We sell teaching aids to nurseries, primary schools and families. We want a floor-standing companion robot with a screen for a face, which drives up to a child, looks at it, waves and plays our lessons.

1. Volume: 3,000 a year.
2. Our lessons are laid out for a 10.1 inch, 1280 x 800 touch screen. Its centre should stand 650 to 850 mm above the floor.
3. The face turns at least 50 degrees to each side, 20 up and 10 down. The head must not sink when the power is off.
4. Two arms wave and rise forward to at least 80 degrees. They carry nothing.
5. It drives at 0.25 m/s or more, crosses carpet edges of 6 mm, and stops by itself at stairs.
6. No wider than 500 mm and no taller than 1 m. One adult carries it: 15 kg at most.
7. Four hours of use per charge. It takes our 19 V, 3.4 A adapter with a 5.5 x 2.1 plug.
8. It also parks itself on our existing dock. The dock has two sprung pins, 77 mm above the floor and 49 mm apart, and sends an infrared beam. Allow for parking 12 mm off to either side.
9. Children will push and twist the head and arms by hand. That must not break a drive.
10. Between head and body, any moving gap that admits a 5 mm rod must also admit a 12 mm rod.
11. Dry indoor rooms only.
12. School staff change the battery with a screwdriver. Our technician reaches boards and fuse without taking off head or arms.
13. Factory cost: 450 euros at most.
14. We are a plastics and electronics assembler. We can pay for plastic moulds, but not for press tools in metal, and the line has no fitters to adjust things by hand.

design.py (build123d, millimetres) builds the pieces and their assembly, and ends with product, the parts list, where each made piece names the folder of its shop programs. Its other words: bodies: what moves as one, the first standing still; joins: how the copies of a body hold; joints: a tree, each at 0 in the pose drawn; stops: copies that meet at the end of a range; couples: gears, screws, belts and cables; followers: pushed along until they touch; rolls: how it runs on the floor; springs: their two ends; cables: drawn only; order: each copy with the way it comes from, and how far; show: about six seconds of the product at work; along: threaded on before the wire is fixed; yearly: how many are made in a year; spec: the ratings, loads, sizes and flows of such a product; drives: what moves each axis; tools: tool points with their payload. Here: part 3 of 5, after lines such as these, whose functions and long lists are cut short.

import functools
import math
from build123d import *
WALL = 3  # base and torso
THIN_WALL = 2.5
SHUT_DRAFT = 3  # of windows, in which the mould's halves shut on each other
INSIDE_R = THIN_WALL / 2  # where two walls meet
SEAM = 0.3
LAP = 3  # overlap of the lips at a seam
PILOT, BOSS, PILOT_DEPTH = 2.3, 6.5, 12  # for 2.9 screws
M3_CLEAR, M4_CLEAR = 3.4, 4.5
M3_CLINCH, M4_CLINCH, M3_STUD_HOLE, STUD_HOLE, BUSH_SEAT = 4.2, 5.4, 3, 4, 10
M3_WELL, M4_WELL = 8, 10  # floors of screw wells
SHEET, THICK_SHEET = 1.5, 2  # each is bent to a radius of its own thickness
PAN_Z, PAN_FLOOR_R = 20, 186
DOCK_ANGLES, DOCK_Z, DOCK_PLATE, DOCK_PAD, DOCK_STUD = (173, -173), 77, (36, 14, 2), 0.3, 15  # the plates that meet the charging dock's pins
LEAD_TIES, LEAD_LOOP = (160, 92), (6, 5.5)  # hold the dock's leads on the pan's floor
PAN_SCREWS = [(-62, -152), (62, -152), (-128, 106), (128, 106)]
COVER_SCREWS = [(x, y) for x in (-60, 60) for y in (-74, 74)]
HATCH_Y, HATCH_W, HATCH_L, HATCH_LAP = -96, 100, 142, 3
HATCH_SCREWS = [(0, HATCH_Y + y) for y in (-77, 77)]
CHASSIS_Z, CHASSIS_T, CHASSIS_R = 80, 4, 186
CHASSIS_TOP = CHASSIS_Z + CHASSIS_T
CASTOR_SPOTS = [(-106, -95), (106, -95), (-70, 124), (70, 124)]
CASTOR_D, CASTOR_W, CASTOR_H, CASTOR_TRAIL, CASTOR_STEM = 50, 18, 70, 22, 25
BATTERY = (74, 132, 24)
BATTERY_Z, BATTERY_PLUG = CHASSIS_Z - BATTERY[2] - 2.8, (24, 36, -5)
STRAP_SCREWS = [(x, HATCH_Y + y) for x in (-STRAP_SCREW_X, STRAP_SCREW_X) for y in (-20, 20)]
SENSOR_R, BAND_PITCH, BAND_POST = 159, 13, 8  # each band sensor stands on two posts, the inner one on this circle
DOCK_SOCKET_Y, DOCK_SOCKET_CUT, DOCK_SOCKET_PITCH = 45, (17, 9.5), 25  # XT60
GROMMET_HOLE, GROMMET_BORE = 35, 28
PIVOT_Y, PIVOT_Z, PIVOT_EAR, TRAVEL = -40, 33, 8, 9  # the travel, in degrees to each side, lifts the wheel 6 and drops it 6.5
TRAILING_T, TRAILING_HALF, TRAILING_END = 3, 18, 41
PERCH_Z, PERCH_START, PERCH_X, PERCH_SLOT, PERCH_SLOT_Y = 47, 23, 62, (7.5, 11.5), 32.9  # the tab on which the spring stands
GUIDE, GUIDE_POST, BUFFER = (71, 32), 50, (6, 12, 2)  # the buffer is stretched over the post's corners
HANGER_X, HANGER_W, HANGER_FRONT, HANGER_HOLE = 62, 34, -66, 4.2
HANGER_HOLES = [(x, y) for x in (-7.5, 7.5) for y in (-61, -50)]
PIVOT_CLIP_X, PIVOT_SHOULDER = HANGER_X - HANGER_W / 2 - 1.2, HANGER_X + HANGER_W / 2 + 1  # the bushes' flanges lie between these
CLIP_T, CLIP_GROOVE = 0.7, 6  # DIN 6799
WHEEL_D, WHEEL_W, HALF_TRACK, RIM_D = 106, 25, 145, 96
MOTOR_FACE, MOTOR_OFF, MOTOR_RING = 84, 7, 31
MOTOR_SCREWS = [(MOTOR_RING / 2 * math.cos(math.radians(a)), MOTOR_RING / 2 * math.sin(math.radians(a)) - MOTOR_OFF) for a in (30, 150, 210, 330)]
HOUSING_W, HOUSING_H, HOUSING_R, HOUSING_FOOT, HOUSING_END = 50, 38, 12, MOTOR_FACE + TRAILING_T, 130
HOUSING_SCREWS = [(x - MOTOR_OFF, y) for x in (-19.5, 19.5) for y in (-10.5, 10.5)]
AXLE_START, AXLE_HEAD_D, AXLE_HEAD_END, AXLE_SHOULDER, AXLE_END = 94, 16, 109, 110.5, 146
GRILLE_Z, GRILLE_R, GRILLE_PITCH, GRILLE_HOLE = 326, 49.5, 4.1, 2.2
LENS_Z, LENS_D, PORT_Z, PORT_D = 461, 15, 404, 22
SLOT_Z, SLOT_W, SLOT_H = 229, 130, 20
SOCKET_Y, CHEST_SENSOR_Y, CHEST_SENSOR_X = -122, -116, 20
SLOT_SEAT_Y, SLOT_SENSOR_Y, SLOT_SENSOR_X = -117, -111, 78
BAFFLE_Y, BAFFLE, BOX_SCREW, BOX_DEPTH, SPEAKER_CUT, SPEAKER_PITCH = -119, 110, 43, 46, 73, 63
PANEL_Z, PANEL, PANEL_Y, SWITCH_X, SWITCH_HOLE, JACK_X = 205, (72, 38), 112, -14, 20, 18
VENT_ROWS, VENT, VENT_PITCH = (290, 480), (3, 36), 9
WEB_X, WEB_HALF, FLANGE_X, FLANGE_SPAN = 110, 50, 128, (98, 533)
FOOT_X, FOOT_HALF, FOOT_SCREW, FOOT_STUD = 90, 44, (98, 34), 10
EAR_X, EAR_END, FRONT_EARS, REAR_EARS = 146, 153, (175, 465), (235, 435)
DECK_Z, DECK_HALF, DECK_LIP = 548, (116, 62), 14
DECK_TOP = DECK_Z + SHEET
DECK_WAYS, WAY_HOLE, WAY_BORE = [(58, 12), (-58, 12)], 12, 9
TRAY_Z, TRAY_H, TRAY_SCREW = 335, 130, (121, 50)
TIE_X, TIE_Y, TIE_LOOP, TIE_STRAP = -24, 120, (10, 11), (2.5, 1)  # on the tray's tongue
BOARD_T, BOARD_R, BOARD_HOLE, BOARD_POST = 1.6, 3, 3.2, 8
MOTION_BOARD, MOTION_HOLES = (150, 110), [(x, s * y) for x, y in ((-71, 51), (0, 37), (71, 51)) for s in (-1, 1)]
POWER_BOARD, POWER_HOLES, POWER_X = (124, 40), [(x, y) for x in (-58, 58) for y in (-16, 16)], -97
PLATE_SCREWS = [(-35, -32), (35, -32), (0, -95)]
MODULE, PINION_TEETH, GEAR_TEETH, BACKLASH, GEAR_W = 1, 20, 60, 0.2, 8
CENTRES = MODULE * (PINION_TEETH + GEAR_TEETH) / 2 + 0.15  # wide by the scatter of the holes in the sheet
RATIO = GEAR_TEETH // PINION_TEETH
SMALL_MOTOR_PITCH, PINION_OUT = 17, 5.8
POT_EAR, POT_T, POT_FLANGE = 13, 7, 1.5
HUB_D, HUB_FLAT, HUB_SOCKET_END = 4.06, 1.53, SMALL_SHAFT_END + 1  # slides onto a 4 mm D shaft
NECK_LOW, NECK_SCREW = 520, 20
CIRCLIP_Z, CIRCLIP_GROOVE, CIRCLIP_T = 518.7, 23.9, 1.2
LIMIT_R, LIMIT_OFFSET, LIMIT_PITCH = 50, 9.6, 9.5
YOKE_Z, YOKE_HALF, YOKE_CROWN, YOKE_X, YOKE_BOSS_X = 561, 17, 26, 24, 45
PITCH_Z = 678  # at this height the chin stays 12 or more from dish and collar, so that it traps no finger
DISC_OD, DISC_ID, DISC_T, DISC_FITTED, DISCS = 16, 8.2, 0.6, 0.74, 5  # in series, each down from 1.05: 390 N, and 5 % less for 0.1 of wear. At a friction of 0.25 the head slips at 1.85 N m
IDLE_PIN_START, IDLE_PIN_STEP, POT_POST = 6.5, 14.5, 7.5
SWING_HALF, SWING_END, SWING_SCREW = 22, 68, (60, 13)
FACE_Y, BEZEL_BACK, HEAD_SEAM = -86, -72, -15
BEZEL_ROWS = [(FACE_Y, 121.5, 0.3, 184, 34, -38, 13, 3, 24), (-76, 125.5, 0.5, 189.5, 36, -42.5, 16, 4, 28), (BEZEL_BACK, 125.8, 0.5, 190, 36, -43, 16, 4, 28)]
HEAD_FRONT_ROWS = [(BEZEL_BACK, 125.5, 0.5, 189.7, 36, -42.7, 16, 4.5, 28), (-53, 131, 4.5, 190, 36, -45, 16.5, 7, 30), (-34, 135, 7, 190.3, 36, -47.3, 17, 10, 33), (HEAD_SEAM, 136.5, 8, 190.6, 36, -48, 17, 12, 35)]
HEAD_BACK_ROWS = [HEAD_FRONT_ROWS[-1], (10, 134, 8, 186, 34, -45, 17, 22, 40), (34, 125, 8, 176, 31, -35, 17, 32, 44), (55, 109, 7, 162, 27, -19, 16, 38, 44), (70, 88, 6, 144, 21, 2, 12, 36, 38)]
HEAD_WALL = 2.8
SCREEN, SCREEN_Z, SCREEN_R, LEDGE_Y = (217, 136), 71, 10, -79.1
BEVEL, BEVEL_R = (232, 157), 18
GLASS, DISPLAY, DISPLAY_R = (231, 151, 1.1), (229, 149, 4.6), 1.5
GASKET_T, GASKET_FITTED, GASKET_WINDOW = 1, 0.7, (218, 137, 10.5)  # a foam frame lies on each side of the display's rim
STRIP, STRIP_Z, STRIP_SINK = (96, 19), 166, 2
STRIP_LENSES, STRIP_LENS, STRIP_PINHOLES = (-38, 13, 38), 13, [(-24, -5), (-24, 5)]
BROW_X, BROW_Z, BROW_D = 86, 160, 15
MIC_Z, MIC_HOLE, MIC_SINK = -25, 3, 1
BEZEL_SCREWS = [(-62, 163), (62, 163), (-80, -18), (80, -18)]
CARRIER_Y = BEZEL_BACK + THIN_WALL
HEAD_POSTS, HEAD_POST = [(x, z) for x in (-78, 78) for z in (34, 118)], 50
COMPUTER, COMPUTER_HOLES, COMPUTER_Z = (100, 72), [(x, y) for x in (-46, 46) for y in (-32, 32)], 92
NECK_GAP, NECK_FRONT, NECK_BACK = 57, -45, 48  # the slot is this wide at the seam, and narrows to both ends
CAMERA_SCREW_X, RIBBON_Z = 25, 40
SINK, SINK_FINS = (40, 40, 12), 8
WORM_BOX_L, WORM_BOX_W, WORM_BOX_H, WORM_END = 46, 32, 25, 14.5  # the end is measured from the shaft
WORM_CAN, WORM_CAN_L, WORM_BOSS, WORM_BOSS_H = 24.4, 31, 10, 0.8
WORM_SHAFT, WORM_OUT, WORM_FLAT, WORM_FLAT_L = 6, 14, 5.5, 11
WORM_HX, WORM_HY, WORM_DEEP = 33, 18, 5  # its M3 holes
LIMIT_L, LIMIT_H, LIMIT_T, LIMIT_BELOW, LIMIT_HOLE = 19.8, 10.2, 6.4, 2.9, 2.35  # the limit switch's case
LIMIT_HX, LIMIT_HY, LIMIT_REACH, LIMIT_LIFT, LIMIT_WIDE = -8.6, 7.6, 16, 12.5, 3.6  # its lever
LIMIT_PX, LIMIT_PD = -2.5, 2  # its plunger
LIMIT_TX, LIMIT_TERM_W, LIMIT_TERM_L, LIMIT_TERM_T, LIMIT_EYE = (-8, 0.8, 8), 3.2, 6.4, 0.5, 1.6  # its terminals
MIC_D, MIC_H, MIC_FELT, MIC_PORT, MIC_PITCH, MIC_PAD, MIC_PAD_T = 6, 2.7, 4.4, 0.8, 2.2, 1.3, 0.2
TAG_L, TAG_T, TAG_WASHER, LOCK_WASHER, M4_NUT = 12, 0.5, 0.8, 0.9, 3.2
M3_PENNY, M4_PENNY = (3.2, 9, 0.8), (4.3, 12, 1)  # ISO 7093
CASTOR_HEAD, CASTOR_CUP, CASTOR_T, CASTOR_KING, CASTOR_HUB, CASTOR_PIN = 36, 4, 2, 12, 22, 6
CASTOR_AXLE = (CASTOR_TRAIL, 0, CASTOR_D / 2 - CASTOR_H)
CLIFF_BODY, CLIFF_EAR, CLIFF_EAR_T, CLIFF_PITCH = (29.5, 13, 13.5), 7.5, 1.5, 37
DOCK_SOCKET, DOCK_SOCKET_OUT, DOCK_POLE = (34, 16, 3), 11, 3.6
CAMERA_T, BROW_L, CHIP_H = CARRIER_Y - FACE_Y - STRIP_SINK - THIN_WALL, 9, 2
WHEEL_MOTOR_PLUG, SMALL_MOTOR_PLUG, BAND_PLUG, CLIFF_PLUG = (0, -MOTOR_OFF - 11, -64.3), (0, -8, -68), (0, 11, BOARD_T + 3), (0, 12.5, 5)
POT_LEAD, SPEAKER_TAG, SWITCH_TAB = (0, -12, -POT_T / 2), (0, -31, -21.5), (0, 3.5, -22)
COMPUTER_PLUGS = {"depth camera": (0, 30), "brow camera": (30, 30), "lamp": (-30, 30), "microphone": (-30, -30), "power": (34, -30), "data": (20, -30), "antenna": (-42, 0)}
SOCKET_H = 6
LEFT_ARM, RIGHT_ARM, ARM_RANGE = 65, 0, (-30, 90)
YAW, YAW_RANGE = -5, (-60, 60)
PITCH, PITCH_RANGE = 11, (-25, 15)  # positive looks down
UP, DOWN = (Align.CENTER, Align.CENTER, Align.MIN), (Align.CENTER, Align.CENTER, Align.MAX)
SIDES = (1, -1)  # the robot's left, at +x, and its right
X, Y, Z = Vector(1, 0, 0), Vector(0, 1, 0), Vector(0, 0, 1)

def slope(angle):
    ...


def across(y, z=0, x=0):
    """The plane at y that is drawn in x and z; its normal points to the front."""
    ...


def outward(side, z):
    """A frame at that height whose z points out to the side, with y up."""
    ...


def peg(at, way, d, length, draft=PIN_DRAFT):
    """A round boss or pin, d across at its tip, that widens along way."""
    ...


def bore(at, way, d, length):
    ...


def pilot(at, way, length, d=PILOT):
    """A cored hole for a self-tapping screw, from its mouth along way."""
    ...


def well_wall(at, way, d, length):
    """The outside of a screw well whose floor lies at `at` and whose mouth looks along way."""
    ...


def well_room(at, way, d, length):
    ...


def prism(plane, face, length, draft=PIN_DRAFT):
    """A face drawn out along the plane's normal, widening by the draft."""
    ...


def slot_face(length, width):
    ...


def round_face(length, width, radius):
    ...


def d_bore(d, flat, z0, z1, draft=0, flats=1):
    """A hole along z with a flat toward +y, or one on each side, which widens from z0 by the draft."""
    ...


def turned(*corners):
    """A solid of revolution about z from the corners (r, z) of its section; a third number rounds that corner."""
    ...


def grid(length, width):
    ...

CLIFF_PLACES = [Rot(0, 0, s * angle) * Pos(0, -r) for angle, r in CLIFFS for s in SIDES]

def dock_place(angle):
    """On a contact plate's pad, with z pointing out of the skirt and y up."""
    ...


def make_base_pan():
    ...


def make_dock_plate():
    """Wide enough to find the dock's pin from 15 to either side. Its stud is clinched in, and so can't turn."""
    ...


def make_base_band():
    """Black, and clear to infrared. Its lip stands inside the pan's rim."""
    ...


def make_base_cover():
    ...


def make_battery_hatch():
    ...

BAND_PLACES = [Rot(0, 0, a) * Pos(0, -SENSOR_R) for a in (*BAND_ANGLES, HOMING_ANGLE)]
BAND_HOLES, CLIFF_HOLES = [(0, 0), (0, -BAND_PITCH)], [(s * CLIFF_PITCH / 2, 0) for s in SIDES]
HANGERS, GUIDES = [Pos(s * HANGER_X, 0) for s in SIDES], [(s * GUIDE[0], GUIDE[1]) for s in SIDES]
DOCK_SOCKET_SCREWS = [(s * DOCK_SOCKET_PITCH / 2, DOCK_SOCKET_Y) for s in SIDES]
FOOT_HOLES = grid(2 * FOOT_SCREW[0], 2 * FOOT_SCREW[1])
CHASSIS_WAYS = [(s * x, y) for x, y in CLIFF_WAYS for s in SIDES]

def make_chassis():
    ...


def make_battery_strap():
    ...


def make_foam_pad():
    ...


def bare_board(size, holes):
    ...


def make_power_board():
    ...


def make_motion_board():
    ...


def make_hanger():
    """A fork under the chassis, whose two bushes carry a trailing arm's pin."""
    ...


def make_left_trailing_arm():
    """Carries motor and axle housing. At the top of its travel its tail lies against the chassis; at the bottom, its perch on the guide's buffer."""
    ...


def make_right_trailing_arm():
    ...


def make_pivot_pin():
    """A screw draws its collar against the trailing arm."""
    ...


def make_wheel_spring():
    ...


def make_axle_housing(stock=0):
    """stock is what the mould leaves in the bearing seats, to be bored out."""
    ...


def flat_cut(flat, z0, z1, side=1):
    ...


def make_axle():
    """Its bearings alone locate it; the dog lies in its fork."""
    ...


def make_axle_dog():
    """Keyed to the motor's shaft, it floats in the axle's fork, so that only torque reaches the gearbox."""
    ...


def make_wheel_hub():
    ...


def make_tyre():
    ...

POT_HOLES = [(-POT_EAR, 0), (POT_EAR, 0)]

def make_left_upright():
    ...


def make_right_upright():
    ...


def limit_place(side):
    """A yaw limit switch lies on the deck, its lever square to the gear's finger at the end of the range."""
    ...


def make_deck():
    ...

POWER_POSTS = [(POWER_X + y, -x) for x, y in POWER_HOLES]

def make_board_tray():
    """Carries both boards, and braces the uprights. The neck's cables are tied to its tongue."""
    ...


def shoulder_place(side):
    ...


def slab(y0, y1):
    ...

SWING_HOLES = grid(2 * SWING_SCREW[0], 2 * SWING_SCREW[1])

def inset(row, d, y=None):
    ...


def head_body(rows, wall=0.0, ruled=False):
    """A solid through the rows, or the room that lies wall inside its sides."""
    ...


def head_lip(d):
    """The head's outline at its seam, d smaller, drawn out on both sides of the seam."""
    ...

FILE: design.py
def bevel_body(grow=0.0, back=LEDGE_Y):
    rings = [(FACE_Y - 1, BEVEL[0] + 2, BEVEL[1] + 3, BEVEL_R + 1), (LEDGE_Y - 1, *SCREEN, SCREEN_R), (back, SCREEN[0] - 0.05, SCREEN[1] - 0.05, SCREEN_R)]
    return Solid.make_loft([(across(y) * Pos(0, SCREEN_Z) * round_face(w + 2 * grow, h + 2 * grow, r + grow)).outer_wire() for y, w, h, r in rings], ruled=True)


def brow_pockets():
    """Sunk into the face: the camera strip's recess, and the mouths of the brow lenses and the microphone."""
    strip = prism(across(FACE_Y + STRIP_SINK, STRIP_Z), slot_face(*STRIP), 4, 30)
    return [strip, *(peg((x, FACE_Y + 2, BROW_Z), -Y, BROW_D - 1, 4, 30) for x in (-BROW_X, BROW_X)), peg((0, FACE_Y + MIC_SINK, MIC_Z), -Y, MIC_HOLE, 2, 45)]


def bezel_room(wall):
    front, chamfer, back = BEZEL_ROWS
    with BuildPart() as room:
        add(head_body([inset(front, 0.5 * wall, FACE_Y + wall), inset(chamfer, wall, chamfer[0] + 0.3 * wall), inset(back, wall - 0.1, BEZEL_BACK + 1)], ruled=True))
    return room.part


def make_bezel():
    t = THIN_WALL
    with BuildPart() as room:
        add(bezel_room(t))
        fillet(room.edges().group_by(Axis.Y)[0], INSIDE_R)
        add([bevel_body(3.4), prism(across(FACE_Y + STRIP_SINK + t, STRIP_Z), slot_face(STRIP[0] + 2, STRIP[1] + 2), 4, 30)], mode=Mode.SUBTRACT)
        add([*(peg((x, BEZEL_BACK, z), -Y, BOSS, 14) for x, z in BEZEL_SCREWS), *(peg((x, FACE_Y + 7, BROW_Z), -Y, BROW_D + 3.4, 7) for x in (-BROW_X, BROW_X)), peg((0, FACE_Y + t + 2.5, MIC_Z), -Y, 9, 4)], mode=Mode.SUBTRACT)
    with BuildPart() as bezel:
        add(head_body(BEZEL_ROWS, ruled=True))
        add(room.part, mode=Mode.SUBTRACT)
        add([bevel_body(0, LEDGE_Y + 1), *brow_pockets()], mode=Mode.SUBTRACT)
        add([*(peg((x, FACE_Y + 2, BROW_Z), Y, BROW_D + 0.1, 6) for x in (-BROW_X, BROW_X)), bore((0, FACE_Y, MIC_Z), Y, MIC_HOLE, t), bore((0, FACE_Y + t, MIC_Z), Y, 6.1, 3)], mode=Mode.SUBTRACT)
        add([*(bore((x, FACE_Y, STRIP_Z), Y, STRIP_LENS, 5) for x in STRIP_LENSES), *(bore((x, FACE_Y, STRIP_Z + z), Y, 3, 5) for x, z in STRIP_PINHOLES)], mode=Mode.SUBTRACT)
        add([pilot((x, BEZEL_BACK, z), -Y, BEZEL_BACK - FACE_Y - t) for x, z in BEZEL_SCREWS], mode=Mode.SUBTRACT)
    return bezel.part


def make_display_gasket():
    with BuildPart() as gasket:
        with BuildSketch():
            RectangleRounded(*DISPLAY[:2], DISPLAY_R)
            RectangleRounded(*GASKET_WINDOW, mode=Mode.SUBTRACT)
        extrude(amount=GASKET_T)
    return gasket.part


def make_camera_strip():
    with BuildPart() as strip:
        with BuildSketch():
            SlotOverall(STRIP[0] - 0.4, STRIP[1] - 0.4)
            with Locations(*[(x, 0) for x in STRIP_LENSES]):
                Circle(STRIP_LENS / 2, mode=Mode.SUBTRACT)
            with Locations(*STRIP_PINHOLES):
                Circle(1.5, mode=Mode.SUBTRACT)
        extrude(amount=1)
    return strip.part


def neck_opening(y0, y1):
    """The slot under the head in which the yoke swings."""
    width = NECK_GAP - 2 * abs(y0 - HEAD_SEAM) * slope(SHUT_DRAFT)
    return prism(Plane((0, y0, -60), X, Y if y1 > y0 else -Y), round_face(width, 110, 2), abs(y1 - y0), SHUT_DRAFT)


def head_front_room(wall):
    first, *rest = HEAD_FRONT_ROWS
    return head_body([inset(first, 0, CARRIER_Y if wall > 2 else BEZEL_BACK + wall), *rest[:-1], inset(rest[-1], -0.1, HEAD_SEAM + LAP + 1)], wall)


def make_head_front():
    with BuildPart() as room:
        add(head_front_room(HEAD_WALL))
        fillet(room.edges().group_by(Axis.Y)[0], INSIDE_R)
    with BuildPart() as rebate:  # leaves the inner lip standing past the seam
        add(slab(HEAD_SEAM, 0))
        add(head_lip(HEAD_WALL / 2 + 0.1), mode=Mode.SUBTRACT)
    with BuildPart() as shell:
        add(head_body([*HEAD_FRONT_ROWS[:-1], inset(HEAD_FRONT_ROWS[-1], -0.1, HEAD_SEAM + LAP)]))
        add(rebate.part, mode=Mode.SUBTRACT)
        add(room.part, mode=Mode.SUBTRACT)
        add(neck_opening(NECK_FRONT, 0), mode=Mode.SUBTRACT)
        with BuildSketch(across(BEZEL_BACK)):  # windows in its front wall, which backs the display's rim
            with Locations((0, SCREEN_Z)):
                RectangleRounded(*GASKET_WINDOW)
            with Locations((0, STRIP_Z)):
                RectangleRounded(STRIP[0], STRIP[1] + 2, 4)
            with Locations((0, -19)):
                RectangleRounded(2 * SWING_END, 22, 4)
            with Locations((-BROW_X, BROW_Z - 2.5), (BROW_X, BROW_Z - 2.5)):
                SlotOverall(15, 10, rotation=90)
            with Locations(*BEZEL_SCREWS):
                Circle(M3_CLEAR / 2)
        extrude(amount=-THIN_WALL, mode=Mode.SUBTRACT)
    return shell.part


HEAD_WELLS = [(x, CARRIER_Y + SHEET + HEAD_POST, z) for x, z in HEAD_POSTS]


def head_back_room(wall):
    first, *middle, last = HEAD_BACK_ROWS
    return head_body([inset(first, 0, HEAD_SEAM - 1), *middle, inset(last, -1.4 * wall, last[0] - wall)], wall)


def head_pockets():
    return [well_room(at, Y, M3_WELL, 100) for at in HEAD_WELLS]


def make_head_back():
    back = HEAD_BACK_ROWS[-1][0]
    with BuildPart() as room:
        add(head_back_room(HEAD_WALL))
        add([well_wall(at, Y, M3_WELL, 100) for at in HEAD_WELLS], mode=Mode.SUBTRACT)
    with BuildPart() as shell:
        add(head_body(HEAD_BACK_ROWS))
        add(slab(HEAD_SEAM - 5, HEAD_SEAM + SEAM), mode=Mode.SUBTRACT)
        add(head_lip(HEAD_WALL / 2 - 0.1), mode=Mode.SUBTRACT)
        add([well_wall(at, Y, M3_WELL, 10) for at in HEAD_WELLS])
        add(room.part, mode=Mode.SUBTRACT)
        add([neck_opening(NECK_BACK, -30), *head_pockets(), *(bore(at, Y, M3_CLEAR, WALL) for at in HEAD_WELLS)], mode=Mode.SUBTRACT)
        with BuildSketch(across(back)):
            with Locations((0, SCREEN_Z + 10)), GridLocations(VENT_PITCH, VENT[1] + 6, 9, 2):
                SlotOverall(*VENT[::-1], rotation=90)
        extrude(amount=HEAD_WALL, mode=Mode.SUBTRACT)
    return shell.part


COMPUTER_POSTS = [(x, z + COMPUTER_Z) for x, z in COMPUTER_HOLES]
CAMERA_SCREWS = [(s * CAMERA_SCREW_X, STRIP_Z) for s in (-1, 1)]


def make_display_carrier():
    with BuildPart() as carrier:
        with BuildSketch(across(CARRIER_Y)) as plate:
            Polygon((-90, -26), (90, -26), (90, 135), (70, 150), (70, 169), (40, 177), (-40, 177), (-70, 169), (-70, 150), (-90, 135), align=None)
            fillet(plate.vertices(), 5)
            with Locations((0, RIBBON_Z)):
                SlotOverall(50, 14, mode=Mode.SUBTRACT)
            with Locations((0, STRIP_Z)):
                SlotOverall(24, 10, mode=Mode.SUBTRACT)
            with Locations((0, MIC_Z + 8)):
                SlotOverall(20, 8, mode=Mode.SUBTRACT)
            for places, d in (([*BEZEL_SCREWS, *CAMERA_SCREWS], M3_CLEAR), ([*SWING_HOLES, *COMPUTER_POSTS], M3_CLINCH), (HEAD_POSTS, M3_STUD_HOLE)):
                with Locations(*places):
                    Circle(d / 2, mode=Mode.SUBTRACT)
        extrude(amount=-SHEET)
    return carrier.part


def sink_outline():
    width, _, height = SINK
    fins = [(width - 1.4) * (k / (SINK_FINS - 1) - 0.5) for k in range(SINK_FINS)]
    comb = [point for x in fins[::-1] for point in ((x + 0.7, 2.5), (x + 0.7, height), (x - 0.7, height), (x - 0.7, 2.5))]
    return [(-width / 2, 0), (width / 2, 0), *comb[1:-1]]


def make_heat_sink():
    with BuildPart() as sink:
        with BuildSketch():
            Polygon(*sink_outline(), align=None)
        extrude(amount=SINK[1] / 2, both=True)
    return sink.part


# ---------------------------------------------------------------- bought parts


def pan_head(d, head, height, length, point):
    """A pan head screw with a cross recess; point is the length of its tip."""
    tip = 0.1 * d if point > d / 2 else d / 2 - point
    with BuildPart() as screw:
        add(turned((0, -length), (tip, -length), (d / 2, point - length), (d / 2, 0), (head / 2, 0), (head / 2, 0.5 * height), (0.3 * head, height), (0, height)))
        with Locations((0, 0, height)):
            Box(0.5 * head, 0.1 * head, 0.55 * height, align=DOWN, mode=Mode.SUBTRACT)
            Box(0.1 * head, 0.5 * head, 0.55 * height, align=DOWN, mode=Mode.SUBTRACT)
    return screw.part


def make_screw(d, length):
    return pan_head(d, *{3: (5.6, 2.4), 4: (8, 3.1)}[d], length, 0.12 * d)


def make_tapping_screw(d, length):
    return pan_head(d, *{2.2: (4.2, 1.8), 2.9: (5.5, 2.4), 3.5: (6.6, 2.9)}[d], length, 0.8 * d)


def make_set_screw(d, length):
    with BuildPart() as screw:
        add(turned((0, -length), (0.38 * d, -length), (d / 2, 0.12 * d - length), (d / 2, 0), (0, 0)))
        with BuildSketch():
            RegularPolygon(d / 4, 6, major_radius=False)
        extrude(amount=-0.39 * d, mode=Mode.SUBTRACT)
    return screw.part


def make_ring(hole, outside, height):
    """A washer, a bearing's ring or a self-clinching standoff."""
    with BuildPart() as ring:
        Cylinder(outside / 2, height, align=UP)
        Cylinder(hole / 2, height, align=UP, mode=Mode.SUBTRACT)
    return ring.part


def hexagon(flats, height, turn=0):
    with BuildPart() as bar:
        with BuildSketch():
            RegularPolygon(flats / 2, 6, major_radius=False, rotation=turn)
        extrude(amount=height)
        add(turned((0, 0), (flats / 2, 0), (0.6 * flats, 0.07 * flats), (0.6 * flats, height - 0.07 * flats), (flats / 2, height), (0, height)), mode=Mode.INTERSECT)
    return bar.part


def make_nut(d, height):
    with BuildPart() as nut:
        add(hexagon({4: 7, 8: 13}[d], height))
        Cylinder(d / 2, height, align=UP, mode=Mode.SUBTRACT)
    return nut.part


def make_clinch_stud(d, length):
    with BuildPart() as stud:
        add(turned((0, 0), (d / 2, 0), (d / 2, length - 0.12 * d), (0.38 * d, length), (0, length)))
    return stud.part


def make_lock_washer():
    with BuildPart() as washer:
        add(make_ring(4.6, 7.6, LOCK_WASHER))
        with Locations(Location((3.8, 0, LOCK_WASHER / 2), (30, 0, 0))):  # the slanting split
            Box(3.8, 0.3, 4 * LOCK_WASHER, mode=Mode.SUBTRACT)
    return washer.part


def make_dock_socket():
    """Its flange lies on z = 0; the plug comes from +z, and the solder cups stand behind."""
    (length, width, t), (cut_l, cut_w) = DOCK_SOCKET, DOCK_SOCKET_CUT
    with BuildPart() as socket:
        with BuildSketch():
            RectangleRounded(length, width, 4)
            with Locations((-DOCK_SOCKET_PITCH / 2, 0), (DOCK_SOCKET_PITCH / 2, 0)):
                Circle(1.6, mode=Mode.SUBTRACT)
        extrude(amount=t)
        extrude(Plane.XY.offset(-5) * round_face(cut_l - 0.6, cut_w - 0.6, 1.5), amount=DOCK_SOCKET_OUT + 5)
        add([bore((s * DOCK_POLE, 0, -5), -Z, 4, 3) for s in SIDES])
    return socket.part


def make_solder_tag():
    with BuildPart() as tag:
        with BuildSketch():
            Circle(4)
            Rectangle(TAG_L, 4, align=(Align.MIN, Align.CENTER))
            Circle(2.15, mode=Mode.SUBTRACT)
        extrude(amount=TAG_T)
    return tag.part


def make_clinch_nut(d):
    body, height, shank = {3: (6.3, 1.5, M3_CLINCH), 4: (7.9, 2, M4_CLINCH)}[d]
    with BuildPart() as nut:
        add(turned((d / 2, -0.9), (shank / 2, -0.9), (shank / 2, 0), (body / 2, 0), (body / 2, height), (d / 2, height)))
    return nut.part


def make_hexagon_post(length, depth, stud=0):
    with BuildPart() as post:
        add(hexagon(5.5, length, 30))
        add(bore((0, 0, length), -Z, 3, depth), mode=Mode.SUBTRACT)
        add(bore((0, 0, 0), -Z, 3, stud) if stud else bore((0, 0, 0), Z, 3, depth), mode=Mode.ADD if stud else Mode.SUBTRACT)
    return post.part


def make_e_clip():
    with BuildPart() as clip:
        with BuildSketch():
            Circle(6)
            Circle(CLIP_GROOVE / 2, mode=Mode.SUBTRACT)
            Polygon((-2.6, 0), (-2.6, -2), (-3.4, -7), (3.4, -7), (2.6, -2), (2.6, 0), align=None, mode=Mode.SUBTRACT)
        extrude(amount=CLIP_T)
    return clip.part


def make_circlip():
    inner = CIRCLIP_GROOVE / 2
    with BuildPart() as ring:
        with BuildSketch():
            with Locations((0, 0.6)):
                Circle(inner + 2.4)
            with Locations((0, -inner - 1)):
                Rectangle(12.2, 8)
            Circle(inner + 4.4, mode=Mode.INTERSECT)
            Circle(inner, mode=Mode.SUBTRACT)
            Rectangle(4.2, 2 * inner, align=(Align.CENTER, Align.MAX), mode=Mode.SUBTRACT)
            with Locations((-4.1, -13.7), (4.1, -13.7)):
                Circle(1, mode=Mode.SUBTRACT)
        extrude(amount=CIRCLIP_T)
    return ring.part


def make_disc_spring():
    with BuildPart() as disc:
        add(turned((DISC_OD / 2, 0), (DISC_OD / 2, DISC_T), (DISC_ID / 2, DISC_FITTED), (DISC_ID / 2, DISC_FITTED - DISC_T)))
    return disc.part


def make_cable_tie(width, depth):
    strap, t = TIE_STRAP
    with BuildPart() as tie:
        with BuildSketch():
            with Locations((0, depth / 2)):
                RectangleRounded(width + 2 * t, depth + 2 * t, t)
                Rectangle(width, depth, mode=Mode.SUBTRACT)
        extrude(amount=strap / 2, both=True)
        with Locations((0, depth, 0)):
            Box(5, 3.6, 4.7, align=(Align.CENTER, Align.MIN, Align.CENTER))  # head
    return tie.part


def make_flanged_bush(d, length, flange):
    r, end = d / 2, 1 - length
    with BuildPart() as bush:
        add(turned((r, end), (r + 0.55, end), (r + 1, end + 0.8), (r + 1, 0), (flange / 2, 0), (flange / 2, 1), (r + 0.3, 1), (r, 0.7)))
    return bush.part

def make_grommet(hole, way, panel):
    r, flange = way / 2, hole / 2 + 2
    with BuildPart() as grommet:
        add(turned((r, 1.5), (r + 0.5, 2), (flange - 1, 2), (flange, 0), (hole / 2, 0), (hole / 2, -panel), (flange, -panel), (flange - 1, -panel - 2), (r + 0.5, -panel - 2), (r, -panel - 1.5)))
    return grommet.part


def make_wheel_motor():
    with BuildPart() as motor:
        with Locations((0, -MOTOR_OFF)):
            add(turned((0, 0), (18.5, 0), (18.5, -3), (18.2, -3), (18.2, -24), (17.25, -24), (17.25, -53), (15.5, -54.8), (5, -54.8), (5, -57.3), (16.25, -57.3), (16.25, -58.9), (7, -58.9), (7, -67.8), (0, -67.8)))
        with Locations(WHEEL_MOTOR_PLUG):
            Box(15, 6, 7, align=UP)
        Cylinder(6, 6, align=UP)
        add([bore((0, 0, -6), Z, 6.06, 12), *(bore((x, y, 0), -Z, 3, 4) for x, y in MOTOR_SCREWS)], mode=Mode.SUBTRACT)
    return motor.part


def make_d_shaft(d, start, end, flat):
    """A gear motor's output: flat is the length of its flat, which faces +y."""
    with BuildPart() as shaft:
        add(turned((0, start), (d / 2, start), (d / 2, end - 0.4), (d / 2 - 0.4, end), (0, end)))
        add(flat_cut(d / 2 - 0.5, end - flat, end), mode=Mode.SUBTRACT)
    return shaft.part


def make_small_motor():
    with BuildPart() as motor:
        add(turned((0, 2.5), (3.5, 2.5), (3.5, 0), (12.5, 0), (12.5, -25), (12.2, -25), (12.2, -55), (11, -56), (4, -56), (4, -58), (12, -58), (12, -59.6), (4.5, -59.6), (4.5, -65), (0, -65)))
        with Locations(SMALL_MOTOR_PLUG):
            Box(14, 5, 8.4, align=UP)
        add([bore((0, 0, -6), Z, 4.06, 9), *(bore((s * SMALL_MOTOR_PITCH / 2, 0, 0), -Z, 3, 5) for s in SIDES)], mode=Mode.SUBTRACT)
    return motor.part


def make_worm_gearbox():
    mid = WORM_END - WORM_BOX_L / 2
    with BuildPart() as gearbox:
        with Locations((mid, 0, -WORM_BOX_H / 2)):
            Box(WORM_BOX_L, WORM_BOX_W, WORM_BOX_H)
        fillet(gearbox.edges().filter_by(Axis.Z), 3)
        with BuildSketch(Plane.XY.offset(-2)):
            with Locations((mid, 0)):
                RectangleRounded(WORM_BOX_L, WORM_BOX_W, 3)
                RectangleRounded(WORM_BOX_L - 0.8, WORM_BOX_W - 0.8, 2.6, mode=Mode.SUBTRACT)
        extrude(amount=-0.4, mode=Mode.SUBTRACT)  # the joint under the cover plate
        with Locations((0, 0, WORM_BOSS_H / 2)):
            Cylinder(WORM_BOSS / 2, WORM_BOSS_H)
        with Locations((0, 0, -WORM_BOX_H / 2)):
            Cylinder(WORM_SHAFT / 2 + 0.05, 2 * WORM_BOX_H, mode=Mode.SUBTRACT)
        with Locations(*[(mid + x * WORM_HX / 2, y * WORM_HY / 2, -WORM_DEEP / 2) for x in (-1, 1) for y in (-1, 1)]):
            Cylinder(1.5, WORM_DEEP, mode=Mode.SUBTRACT)
    return gearbox.part


def make_worm_motor():
    back = WORM_END - WORM_BOX_L - WORM_CAN_L
    with BuildPart() as motor:
        with Locations(Location((back + WORM_CAN_L / 2, 0, -WORM_BOX_H / 2), (0, 90, 0))):
            Cylinder(WORM_CAN / 2, WORM_CAN_L)
        fillet(motor.faces().sort_by(Axis.X)[0].edges(), 1.5)
        with Locations(Location((back - 1.2, 0, -WORM_BOX_H / 2), (0, 90, 0))):
            Cylinder(WORM_CAN * 0.2, 2.4)  # the rear bearing
    return motor.part


def make_worm_tags():
    back = WORM_END - WORM_BOX_L - WORM_CAN_L
    with BuildPart() as tags:
        with Locations((back - 4, WORM_CAN * 0.33, -WORM_BOX_H / 2), (back - 4, -WORM_CAN * 0.33, -WORM_BOX_H / 2)):
            Box(8, 0.5, 2.8)
            Cylinder(0.6, 3, rotation=(90, 0, 0), mode=Mode.SUBTRACT)
    return tags.part


def make_worm_shaft():
    with BuildPart() as shaft:
        with Locations((0, 0, (WORM_OUT - WORM_BOX_H) / 2)):
            Cylinder(WORM_SHAFT / 2, WORM_OUT + WORM_BOX_H)
        chamfer(shaft.edges().filter_by(GeomType.CIRCLE), 0.4)
        with Locations((WORM_FLAT, 0, WORM_OUT - WORM_FLAT_L / 2)):
            Box(WORM_SHAFT, WORM_SHAFT, WORM_FLAT_L, mode=Mode.SUBTRACT)
    return shaft.part


def make_angle_sensor():
    with BuildPart() as sensor:
        with BuildSketch():
            SlotOverall(2 * POT_EAR + 7, 7)
            with Locations(*POT_HOLES):
                Circle(1.6, mode=Mode.SUBTRACT)
        extrude(amount=-POT_FLANGE)
        Cylinder(9, POT_T, align=DOWN)
        with Locations(POT_LEAD):
            Box(8, 5, 4, align=(Align.CENTER, Align.MIN, Align.CENTER))
        add(turned((0, 0), (3.55, 0), (3.55, -2), (7, -2), (7, -5), (3.55, -5), (3.55, -POT_T), (0, -POT_T)), mode=Mode.SUBTRACT)
    return sensor.part


def make_angle_rotor():
    with BuildPart() as rotor:
        add(turned((0, -0.2), (3.5, -0.2), (3.5, -2.05), (6.8, -2.05), (6.8, -4.95), (3.5, -4.95), (3.5, -POT_T), (0, -POT_T)))
        add(d_bore(HUB_D, HUB_FLAT, -POT_T, 0), mode=Mode.SUBTRACT)
    return rotor.part


def make_limit_case():
    top = LIMIT_H - LIMIT_BELOW
    with BuildPart() as case:
        with Locations((0, top - LIMIT_H / 2, LIMIT_T / 2)):
            Box(LIMIT_L, LIMIT_H, LIMIT_T)
        chamfer(case.edges().filter_by(Axis.Z), 0.4)
        with Locations((-LIMIT_PITCH / 2, 0, LIMIT_T / 2), (LIMIT_PITCH / 2, 0, LIMIT_T / 2)):
            Cylinder(LIMIT_HOLE / 2, LIMIT_T, mode=Mode.SUBTRACT)
        with Locations((LIMIT_PX, top - 1.4, LIMIT_T / 2)):
            Box(LIMIT_PD + 0.9, 2.8, LIMIT_PD + 0.1, mode=Mode.SUBTRACT)  # the plunger's guide
        with Locations((LIMIT_HX, LIMIT_HY, LIMIT_T / 2)):
            Cylinder(0.65, LIMIT_WIDE + 0.2, mode=Mode.SUBTRACT)  # groove for the lever's hinge
        with BuildSketch(Plane.XY.offset(LIMIT_T - 1.2)):
            with Locations((0, top - LIMIT_H / 2)):
                Rectangle(LIMIT_L, LIMIT_H)
                Rectangle(LIMIT_L - 0.4, LIMIT_H - 0.4, mode=Mode.SUBTRACT)
        extrude(amount=0.15, mode=Mode.SUBTRACT)  # joint of case and cover
    return case.part


def make_limit_lever():
    under = (LIMIT_PX - LIMIT_HX) * slope(LIMIT_LIFT) + LIMIT_HY  # the lever's height over the plunger
    foot = LIMIT_H - LIMIT_BELOW - 1
    with BuildPart() as lever:
        with Locations(Location((LIMIT_HX, LIMIT_HY, LIMIT_T / 2), (0, 0, LIMIT_LIFT))):
            Cylinder(0.6, LIMIT_WIDE)  # rolled end, the hinge
            with Locations((LIMIT_REACH / 2, 0, 0)):
                Box(LIMIT_REACH, 0.3, LIMIT_WIDE)
        with Locations(Location((LIMIT_PX, (under - 0.1 + foot) / 2, LIMIT_T / 2), (90, 0, 0))):
            Cylinder(LIMIT_PD / 2, under - 0.1 - foot)  # the plunger, which follows the lever
    return lever.part


def make_limit_terminals():
    with BuildPart() as tabs:
        with Locations(*[(x, -LIMIT_BELOW - LIMIT_TERM_L / 2, LIMIT_T / 2) for x in LIMIT_TX]):
            Box(LIMIT_TERM_T, LIMIT_TERM_L, LIMIT_TERM_W)
        with Locations(*[Location((x, -LIMIT_BELOW - LIMIT_TERM_L + 2.2, LIMIT_T / 2), (0, 90, 0)) for x in LIMIT_TX]):
            Cylinder(LIMIT_EYE / 2, 2, mode=Mode.SUBTRACT)
    return tabs.part


def make_castor_head():
    with BuildPart() as head:
        Cylinder(CASTOR_HEAD / 2, CASTOR_CUP, align=DOWN)
        fillet(head.edges().sort_by(Axis.Z)[-1], CASTOR_CUP / 2)
        rivet = -CASTOR_CUP - CASTOR_T - 0.4  # the king pin's end, under the fork
        add(turned((0, rivet - 2), (CASTOR_KING / 2 + 2.5, rivet - 2), (CASTOR_KING / 2 + 2.5, rivet), (CASTOR_KING / 2, rivet), (CASTOR_KING / 2, 0), (4, 0), (4, CASTOR_STEM - 1), (3, CASTOR_STEM), (0, CASTOR_STEM)))
    return head.part


def make_castor_fork():
    top, crown, (x, _, z) = -CASTOR_CUP - 0.2, 0.7 * CASTOR_HEAD, CASTOR_AXLE
    with BuildPart() as fork:
        with BuildSketch(Plane.XY.offset(top)):
            Circle(CASTOR_HEAD / 2)
            Rectangle(crown, CASTOR_HUB + 2 * CASTOR_T)
            Circle(CASTOR_KING / 2 + 0.1, mode=Mode.SUBTRACT)
        extrude(amount=-CASTOR_T)
        for s in SIDES:  # the legs trail back to the axle
            with BuildSketch(Plane.XZ.offset(s * (CASTOR_HUB + CASTOR_T) / 2)):
                with Locations((0, top - CASTOR_T / 2)):
                    Rectangle(crown, CASTOR_T)
                with Locations((x, z)):
                    Circle(1.3 * CASTOR_PIN)
                make_hull()
            extrude(amount=CASTOR_T / 2, both=True)
            add(bore((x, s * CASTOR_HUB / 2, z), s * Y, 1.7 * CASTOR_PIN, CASTOR_T + 2.4))
        add(bore((x, -CASTOR_HUB / 2, z), Y, CASTOR_PIN, CASTOR_HUB))
    return fork.part


def make_castor_wheel():
    r, half = CASTOR_D / 2, CASTOR_W / 2
    section = [(CASTOR_PIN / 2 + 0.1, CASTOR_HUB / 2 - 0.2), (7, CASTOR_HUB / 2 - 0.2), (7, half / 2), (r - 6.5, half / 2), (r - 6.5, half), (r, half)]
    with BuildPart() as wheel:
        add(Plane(CASTOR_AXLE, X, Y) * turned(*section, *[(u, -v) for u, v in section[::-1]]))
        fillet(wheel.edges().filter_by(GeomType.CIRCLE).group_by(SortBy.RADIUS)[-1], 3.6)
    return wheel.part


def make_battery():
    with BuildPart() as pack:
        Box(*BATTERY, align=UP)
        fillet(pack.edges().filter_by(Axis.Y), 6)
        with Locations(BATTERY_PLUG[:2]):  # its socket hangs above the hatch's opening
            Box(14, 12, 8, align=(Align.CENTER, Align.MIN, Align.MAX))
    return pack.part


def make_band_sensor(width, eye_x, vane=0):
    """A module on two screws, whose two eyes look along -y. With a vane between them it tells to which side the dock's beam lies."""
    with BuildPart() as module:
        with Locations((0, -8)):
            Box(width, 38, BOARD_T, align=UP)
        with Locations((0, 8, BOARD_T)):
            Box(10, 6, SOCKET_H, align=UP)
        with Locations((0, -BAND_PITCH / 2, BOARD_T)):
            Box(5, 4, 1.5, align=UP)  # comparator
        add([bore((s * eye_x, -17 if vane else -19, BOARD_T + 2.3), -Y, 5, 5 if vane else 9) for s in SIDES])
        if vane:
            with Locations((0, -22.5, BOARD_T)):
                Box(vane, 11, SOCKET_H, align=UP)
        with Locations(*BAND_HOLES):
            Cylinder(1.6, BOARD_T, align=UP, mode=Mode.SUBTRACT)
    return module.part


def make_cliff_sensor():
    """On two ears; its lenses look along +z."""
    length, width, height = CLIFF_BODY
    with BuildPart() as sensor:
        with BuildSketch():
            SlotCenterToCenter(CLIFF_PITCH, CLIFF_EAR)
            with Locations(*CLIFF_HOLES):
                Circle(1.6, mode=Mode.SUBTRACT)
        extrude(amount=CLIFF_EAR_T)
        Box(length, width, height / 2, align=UP)
        Box(length, 8, height - 1, align=UP)
        add([bore((s * 10, 0, 0), Z, 6, height) for s in SIDES])
        with Locations((0, CLIFF_PLUG[1], CLIFF_PLUG[2])):
            Box(10, CLIFF_PLUG[1] - width / 2, 3.4, align=(Align.CENTER, Align.MAX, Align.CENTER))  # socket
    return sensor.part


def make_chest_sensor(screw_x, eyes, eye, reach):
    """A module on two screws; its eyes look along +z, and its socket lies behind."""
    with BuildPart() as module:
        with BuildSketch():
            RectangleRounded(2 * screw_x + 8, 18, 2)
            with Locations((-screw_x, 0), (screw_x, 0)):
                Circle(1.6, mode=Mode.SUBTRACT)
        extrude(amount=-BOARD_T)
        add([bore((x, 0, 0), Z, eye, reach) for x in eyes])
        with Locations((0, 0, -BOARD_T)):
            Box(12, 5, SOCKET_H, align=DOWN)
    return module.part


def make_speaker():
    with BuildPart() as speaker:
        with BuildSketch():
            RectangleRounded(SPEAKER_PITCH + 10, SPEAKER_PITCH + 10, 5)
            Circle(39)
            Circle(35, mode=Mode.SUBTRACT)
            with Locations(*grid(SPEAKER_PITCH, SPEAKER_PITCH)):
                Circle(2, mode=Mode.SUBTRACT)
        extrude(amount=0.8)
        add(turned((0, -34), (24, -34), (24, -31), (25, -31), (25, -23), (24, -23), (24, -20), (28, -20), (35.9, 0), (35.9, 0.8), (35, 0.8), (27.1, -19.2), (0, -19.2)))  # basket and magnet
        add(turned((0, -13), (9.6, -16.3), (28.3, 1.2), (31.4, 3.2), (34.5, 1.2), (37, 1.2), (37, 0.8), (34.4, 0.8), (31.4, 2.7), (28.5, 0.8), (9.6, -16.8), (0, -13.5)))  # cone
        with Locations((0, SPEAKER_TAG[1], -20)):
            Box(9, 7.5, 1.5, align=(Align.CENTER, Align.MIN, Align.MAX))
    return speaker.part


def make_switch_body():
    with BuildPart() as body:
        add(turned((0, -14), (9.85, -14), (9.85, 0), (11.5, 0), (11.5, 1), (10.5, 2), (0, 2)))
        with BuildSketch(Plane.XZ):  # sprung wings
            Polygon((-10.6, -THIN_WALL), (-9.6, -13), (9.6, -13), (10.6, -THIN_WALL), align=None)
        extrude(amount=2, both=True)
        Sphere(8.4, mode=Mode.SUBTRACT)
        with Locations(*[(0, s * SWITCH_TAB[1], SWITCH_TAB[2]) for s in SIDES]):
            Box(4.8, 0.8, 8, align=UP)
    return body.part


def make_switch_rocker():
    r, up, tip = 8.3, 1.8, 10
    with BuildPart() as rocker:
        with Locations(Rot(tip, 0, 0)):
            Sphere(r)
            with Locations((0, 0, -r / 2)):
                Box(2 * r, 2 * r, r, align=DOWN, mode=Mode.SUBTRACT)
            for side, align in ((1, Align.MIN), (-1, Align.MAX)):
                with Locations(Location((0, 0, up), (side * tip, 0, 0))):
                    Box(3 * r, 3 * r, 2 * r, align=(Align.CENTER, align, Align.MIN), mode=Mode.SUBTRACT)
    return rocker.part


def make_jack():
    with BuildPart() as jack:
        add(turned((0, -13), (3.25, -13), (3.25, -8), (4, -8), (4, 0), (5, 0), (5, 2), (2.85, 2), (2.85, -7), (1, -7), (1, 0), (0, 0)))
    return jack.part


def make_slab(size, radius):
    """The cover glass, the display or the antenna."""
    with BuildPart() as panel:
        with BuildSketch():
            RectangleRounded(*size[:2], radius)
        extrude(amount=-size[2])
    return panel.part


def make_depth_camera():
    with BuildPart() as camera:
        with BuildSketch():
            RectangleRounded(STRIP[0] - 4, 17, 4)
        extrude(amount=CAMERA_T)
        with Locations(*[(x, 0, CAMERA_T) for x in STRIP_LENSES]):
            add(lens_barrel(STRIP_LENS - 0.4, THIN_WALL + 0.4))
        add([bore((x, 0, 0), Z, 3, 5) for x, _ in CAMERA_SCREWS], mode=Mode.SUBTRACT)
    return camera.part


def lens_barrel(d, length):
    return turned((0, 0), (d / 2, 0), (d / 2, length), (0.36 * d, length), (0.3 * d, length - 0.8), (0.16 * d, length - 0.3), (0, length - 0.2))


def make_brow_module():
    with BuildPart() as module:
        add(lens_barrel(BROW_D, BROW_L))
    return module.part


def make_mic_can():
    with BuildPart() as can:
        Cylinder(MIC_D / 2, MIC_H, align=UP)
        fillet(can.edges().group_by(Axis.Z)[-1], 0.25)
        fillet(can.edges().group_by(Axis.Z)[0], 0.15)  # the edge is rolled over the board
        Cylinder(MIC_D / 2 - 0.6, 0.2, align=UP, mode=Mode.SUBTRACT)
        with Locations((0, 0, 0.2)):
            Cylinder(MIC_D / 2 - 0.2, MIC_H - 0.4, align=UP, mode=Mode.SUBTRACT)
        with Locations((0, 0, MIC_H)):
            Cylinder(MIC_PORT / 2, 1, mode=Mode.SUBTRACT)
    return can.part


def make_mic_cloth():
    with BuildPart() as cloth:
        with Locations((0, 0, MIC_H)):
            Cylinder(MIC_FELT / 2, 0.2, align=UP)
    return cloth.part


def make_mic_board():
    with BuildPart() as board:
        with Locations((0, 0, 0.2)):
            Cylinder(MIC_D / 2 - 0.2, 0.4, align=UP)
    return board.part


def make_mic_terminals():
    with BuildPart() as terminals:
        with Locations((-MIC_PITCH / 2, 0, 0.2), (MIC_PITCH / 2, 0, 0.2)):
            Cylinder(MIC_PAD / 2, MIC_PAD_T + 0.2, align=DOWN)
        with Locations((MIC_PITCH / 2, 0, 0.2)):  # the track that joins ground to the can
            Box(MIC_D / 2 - 0.6 - MIC_PITCH / 2, MIC_PAD / 2, 0.05, align=(Align.MIN, Align.CENTER, Align.MAX))
    return terminals.part


def make_computer():
    with BuildPart() as computer:
        add(bare_board(COMPUTER, COMPUTER_HOLES))
        with Locations((0, 0, BOARD_T)):
            Box(30, 30, CHIP_H, align=UP)  # processor under its lid
            with Locations((33, 8), (33, -8)):
                Box(14, 11, 1.2, align=UP)  # memory
            with Locations((0, 2.5 - COMPUTER[1] / 2)):
                Box(24, 5, 2, align=UP)  # socket for the display's ribbon
            with Locations(*COMPUTER_PLUGS.values()):
                Box(11, 5, SOCKET_H, align=UP)
    return computer.part


# ---------------------------------------------------------------- where the pieces stand

HERE = Location()
WHEELS = [outward(s, WHEEL_D / 2) * Rot(0, 0, 90 - 90 * s) for s in SIDES]
WHEEL_MOTORS = [p * Pos(0, 0, MOTOR_FACE) * Rot(0, 0, -90) for p in WHEELS]
PIVOTS = [Pos(0, PIVOT_Y) * outward(s, PIVOT_Z) for s in SIDES]
CASTORS = [Pos(x, y, CASTOR_H) * Rot(0, 0, -90) for x, y in CASTOR_SPOTS]
CLIFF_SENSORS = [p * Pos(0, 0, CHASSIS_Z) * Rot(0, 180, 0) for p in CLIFF_PLACES]
BAND_SENSORS = [p * Pos(0, 0, CHASSIS_TOP + BAND_POST) for p in BAND_PLACES]
DOCKS = [dock_place(a) for a in DOCK_ANGLES]
DOCK_SEATS = [p * Pos(0, 0, -DOCK_PAD - WALL) * Rot(180, 0, 90) for p in DOCKS]  # inside the skirt, with x down
TAG_Z = TAG_WASHER + M4_NUT  # the tag is clamped metal to metal, between two nuts
DOCK_SOCKET_AT = Pos(0, DOCK_SOCKET_Y, CHASSIS_Z) * Rot(0, 180, 0)
TRAY = Plane((0, WEB_HALF, TRAY_Z), -X, Y).location
MOTION, POWER = TRAY * Pos(0, 0, BOARD_POST), TRAY * Pos(POWER_X, 0, BOARD_POST) * Rot(0, 0, -90)
TIE = TRAY * Pos(TIE_X, TIE_Y) * Rot(90, 0, 0)
SHOULDERS = [shoulder_place(s) for s in SIDES]
ARM_TURNS = (-LEFT_ARM, RIGHT_ARM)
ARMS = [p * Rot(0, 0, a) for p, a in zip(SHOULDERS, ARM_TURNS)]
SHOULDER_POT_POST = 6
SHOULDER_POT = Pos(0, 0, WEB_X + SHEET - SHOULDER_POT_POST)
SMALL_MOTORS = [*(p * Pos(0, -CENTRES, WEB_X) for p in SHOULDERS), Pos(0, CENTRES, DECK_Z) * Rot(0, 0, 180)]
SMALL_SHAFTS = [p * Rot(0, 0, 180 / PINION_TEETH - RATIO * a) for p, a in zip(SMALL_MOTORS, (*ARM_TURNS, YAW))]
NECK = Rot(0, 0, YAW)
YOKES = [NECK * outward(s, PITCH_Z) for s in SIDES]
PINS = [p * Rot(0, 0, s * PITCH) for p, s in zip(YOKES, SIDES)]
WORM, PITCH_POT = Pos(0, 0, YOKE_X - WALL) * Rot(0, 0, 90), Pos(0, 0, YOKE_X - WALL - POT_POST)
HEAD = NECK * Pos(0, 0, PITCH_Z) * Rot(PITCH, 0, 0)
COMPUTER_AT = HEAD * Plane((0, CARRIER_Y + BOARD_POST, COMPUTER_Z), -X, Y).location
ANTENNA, ANTENNA_AT = (12, 40, 0.3), (55, HEAD_BACK_ROWS[-1][0] - HEAD_WALL, SCREEN_Z)
SWITCH_AT, JACK_AT = (Plane((x, PANEL_Y, PANEL_Z), -X, Y).location for x in (SWITCH_X, JACK_X))
LIMITS = [limit_place(s) * Pos(0, 0, (s - 1) * LIMIT_T / 2) for s in SIDES]
LIMIT_HINGE, LIMIT_TAG = (LIMIT_HX, LIMIT_HY, LIMIT_T / 2), (LIMIT_TX[1], -LIMIT_BELOW - LIMIT_TERM_L + 0.5, LIMIT_T / 2)
MICROPHONE = HEAD * across(FACE_Y + THIN_WALL + MIC_H + 0.2, MIC_Z).location


def facing(y, z, x=0):
    return across(y, z, x).location


SPEAKER_AT = facing(BAFFLE_Y, GRILLE_Z)
CHEST_SENSORS = [facing(CHEST_SENSOR_Y, LENS_Z), facing(CHEST_SENSOR_Y, PORT_Z), facing(SLOT_SENSOR_Y, SLOT_Z)]


def seats(places, z, side=1, frames=(HERE,)):
    """Where fasteners bear at level z of each frame; side is the way along z that their heads lie."""
    return [frame * Pos(x, y, z) * Rot(90 - 90 * side, 0, 0) for frame in frames for x, y in places]


def placed(piece, places):
    return [place * piece for place in places]


MIDDLE = [(0, 0)]
FRONT_VIEW, HEAD_VIEW = [facing(0, 0)], [HEAD * facing(0, 0)]  # in these, x and z are a place and -y is the level
EARS = {ears: [(s * EAR_X, z) for s in SIDES for z in ears] for ears in (FRONT_EARS, REAR_EARS)}
TRAY_HOLES = [(s * TRAY_SCREW[0], TRAY_Z + up * TRAY_SCREW[1]) for s in SIDES for up in SIDES]
TAB_HOLES = FOOT_HOLES[::-1]  # the left upright's first
SMALL_MOTOR_HOLES = [(s * SMALL_MOTOR_PITCH / 2, 0) for s in SIDES]

if __name__ == "__main__":
    m3x5, m3x6, m3x8, m4x6, m4x8, m4x10 = (make_screw(*size) for size in ((3, 5), (3, 6), (3, 8), (4, 6), (4, 8), (4, 10)))
    short, long = (make_tapping_screw(2.9, length) for length in (9.5, 13))
    m3_clinch, bush = make_clinch_nut(3), make_flanged_bush(8, 5.5, 15)
    small_inner, small_outer = make_ring(8, 10.6, 5), make_ring(11, 16, 5)
    small_bearings = seats(MIDDLE, AXLE_SHOULDER, 1, WHEELS) + seats(MIDDLE, HOUSING_END, -1, WHEELS)
    neck_bearings = seats(MIDDLE, NECK_LOW) + seats(MIDDLE, DECK_Z, -1)
    standoffs = {length: make_ring(3, M3_CLINCH, length) for length in (SHOULDER_POT_POST, BOARD_POST)}
    brow, m4_nut, e_clip, disc = make_brow_module(), make_nut(4, M4_NUT), make_e_clip(), make_disc_spring()
    m3_penny, m4_penny = make_ring(*M3_PENNY), make_ring(*M4_PENNY)
    assembly = Compound(children=[
        HERE * make_chassis(),  # Chassis-1
        HERE * make_base_pan(),  # Base pan-1
        HERE * make_base_band(),  # Base band-1
        HERE * make_base_cover(),  # Base cover-1
        HERE * make_battery_hatch(),  # Battery hatch-1
        *placed(m4x8, seats(PAN_SCREWS, CHASSIS_Z - THIN_WALL, -1)),  # Pan screw
        *placed(m4x8, seats(COVER_SCREWS, CHASSIS_TOP + THIN_WALL)),  # Cover screw
        *placed(short, seats(HATCH_SCREWS, PAN_Z - THIN_WALL, -1)),  # Hatch screw
        *placed(make_dock_plate(), DOCKS),  # Dock plate
        *placed(make_clinch_stud(4, DOCK_STUD), seats(MIDDLE, DOCK_PLATE[2], -1, DOCKS)),  # Dock stud
        *placed(make_ring(4.3, 9, TAG_WASHER), DOCK_SEATS),  # Dock washer
        *placed(m4_nut, seats(MIDDLE, TAG_WASHER, 1, DOCK_SEATS)),  # Dock nut
        *placed(make_solder_tag(), seats(MIDDLE, TAG_Z, 1, DOCK_SEATS)),  # Dock tag
        *placed(make_lock_washer(), seats(MIDDLE, TAG_Z + TAG_T, 1, DOCK_SEATS)),  # Tag washer
        *placed(m4_nut, seats(MIDDLE, TAG_Z + TAG_T + LOCK_WASHER, 1, DOCK_SEATS)),  # Tag nut
        *placed(make_cable_tie(*LEAD_LOOP), [Pos(0, y, PAN_Z) * Rot(90, 0, 0) for y in LEAD_TIES]),  # Lead tie
        DOCK_SOCKET_AT * make_dock_socket(),  # Dock socket-1
        *placed(m3x6, seats(DOCK_SOCKET_SCREWS, CHASSIS_Z - DOCK_SOCKET[2], -1)),  # Socket screw
        Pos(0, 0, CHASSIS_TOP) * make_grommet(GROMMET_HOLE, GROMMET_BORE, CHASSIS_T),  # Main grommet-1
        *placed(make_grommet(WAY_HOLE, WAY_BORE, CHASSIS_T), seats(CHASSIS_WAYS, CHASSIS_TOP)),  # Chassis grommet
        Pos(0, HATCH_Y, BATTERY_Z) * make_battery(),  # Battery-1
        Pos(0, HATCH_Y) * make_battery_strap(),  # Battery strap-1
        *placed(m3x5, seats(STRAP_SCREWS, CHASSIS_Z - SHEET, -1)),  # Strap screw
        *placed(make_foam_pad(), [Pos(s * 18, HATCH_Y, CHASSIS_Z) * Rot(180, 0, 90) for s in SIDES]),  # Foam pad
        *placed(make_cliff_sensor(), CLIFF_SENSORS),  # Cliff sensor
        *placed(m3x5, seats(CLIFF_HOLES, CLIFF_EAR_T, 1, CLIFF_SENSORS)),  # Cliff screw
        *placed(make_hexagon_post(BAND_POST, 5, 6), seats(BAND_HOLES, -BAND_POST, 1, BAND_SENSORS)),  # Band post
        *placed(make_band_sensor(14, 3.2), BAND_SENSORS[:-1]),  # Obstacle sensor
        BAND_SENSORS[-1] * make_band_sensor(20, 5, 1),  # Homing sensor-1
        *placed(m3x5, seats(BAND_HOLES, BOARD_T, 1, BAND_SENSORS)),  # Base sensor screw
        *placed(make_castor_head(), CASTORS),  # Castor head
        *placed(make_castor_fork(), CASTORS),  # Castor fork
        *placed(make_castor_wheel(), CASTORS),  # Castor wheel
        *placed(make_ring(8.4, 16, CHASSIS_Z - CASTOR_H), CASTORS),  # Castor spacer
        *placed(make_nut(8, 6.8), seats(CASTOR_SPOTS, CHASSIS_TOP)),  # Castor nut

        *placed(make_hanger(), HANGERS),  # Hanger
        *placed(m4x6, seats(HANGER_HOLES, CHASSIS_Z - THICK_SHEET, -1, HANGERS)),  # Hanger screw
        *placed(bush, [seat for s in SIDES for seat in seats(MIDDLE, HANGER_X + s * HANGER_W / 2, s, PIVOTS)]),  # Hanger bush
        HERE * make_left_trailing_arm(),  # Left trailing arm-1
        HERE * make_right_trailing_arm(),  # Right trailing arm-1
        *placed(make_pivot_pin(), PIVOTS),  # Pivot pin
        *placed(m4_penny, seats(MIDDLE, HOUSING_FOOT, 1, PIVOTS)),  # Pivot washer
        *placed(m4x8, seats(MIDDLE, HOUSING_FOOT + M4_PENNY[2], 1, PIVOTS)),  # Pivot screw
        *placed(e_clip, seats(MIDDLE, PIVOT_CLIP_X, -1, PIVOTS)),  # Pivot clip
        *placed(make_hexagon_post(GUIDE_POST, 6, 6), seats(GUIDES, CHASSIS_Z, -1)),  # Guide post
        *placed(make_wheel_spring(), seats(GUIDES, PERCH_Z)),  # Wheel spring
        *placed(make_ring(*BUFFER), seats(GUIDES, CHASSIS_Z - GUIDE_POST)),  # Buffer
        *placed(m3_penny, seats(GUIDES, CHASSIS_Z - GUIDE_POST, -1)),  # Buffer washer
        *placed(m3x5, seats(GUIDES, CHASSIS_Z - GUIDE_POST - M3_PENNY[2], -1)),  # Buffer screw

        *placed(make_wheel_motor(), WHEEL_MOTORS),  # Wheel motor
        *placed(make_d_shaft(6, -5.9, 21, 12), seats(MIDDLE, MOTOR_FACE, 1, WHEELS)),  # Wheel motor shaft
        *placed(m3x6, seats(MOTOR_SCREWS, TRAILING_T, 1, WHEEL_MOTORS)),  # Wheel motor screw
        *placed(make_axle(), WHEELS),  # Axle
        *placed(make_axle_dog(), WHEELS),  # Axle dog
        *placed(make_axle_housing(), WHEELS),  # Axle housing
        *placed(long, seats(HOUSING_SCREWS, MOTOR_FACE, -1, WHEELS)),  # Housing screw
        *placed(small_inner, small_bearings),  # Axle bearing inner
        *placed(small_outer, small_bearings),  # Axle bearing outer
        *placed(make_wheel_hub(), WHEELS),  # Wheel hub
        *placed(make_tyre(), WHEELS),  # Tyre
        *placed(m4x10, seats(MIDDLE, AXLE_END + THIN_WALL, 1, WHEELS)),  # Wheel screw

        HERE * make_left_upright(),  # Left upright-1
        HERE * make_right_upright(),  # Right upright-1
        *placed(make_clinch_stud(4, FOOT_STUD), seats(TAB_HOLES, CHASSIS_TOP + SHEET, -1)),  # Foot stud
        *placed(m4_nut, seats(TAB_HOLES, CHASSIS_Z, -1)),  # Foot nut
        *placed(make_clinch_nut(4), seats(TAB_HOLES, DECK_Z - SHEET, -1)),  # Deck nut
        *placed(m3_clinch, seats(PLATE_SCREWS, WEB_X, -1, SHOULDERS)),  # Plate nut
        *placed(m3_clinch, seats(EARS[REAR_EARS], SHEET - WEB_HALF, 1, FRONT_VIEW)),  # Ear nut
        *placed(m3_clinch, seats(TRAY_HOLES, SHEET - WEB_HALF, 1, FRONT_VIEW)),  # Tray nut
        TRAY * make_board_tray(),  # Board tray-1
        *placed(m3x5, seats(TRAY_HOLES, -WEB_HALF - SHEET, -1, FRONT_VIEW)),  # Tray screw
        *placed(standoffs[BOARD_POST], seats(MOTION_HOLES, 0, 1, [TRAY])),  # Motion standoff
        MOTION * make_motion_board(),  # Motion board-1
        *placed(m3x6, seats(MOTION_HOLES, BOARD_T, 1, [MOTION])),  # Motion board screw
        *placed(standoffs[BOARD_POST], seats(POWER_POSTS, 0, 1, [TRAY])),  # Power standoff
        POWER * make_power_board(),  # Power board-1
        *placed(m3x6, seats(POWER_HOLES, BOARD_T, 1, [POWER])),  # Power board screw
        TIE * make_cable_tie(*TIE_LOOP),  # Cable tie-1
        HERE * make_deck(),  # Deck-1
        *placed(m4x6, seats(TAB_HOLES, DECK_TOP)),  # Deck screw
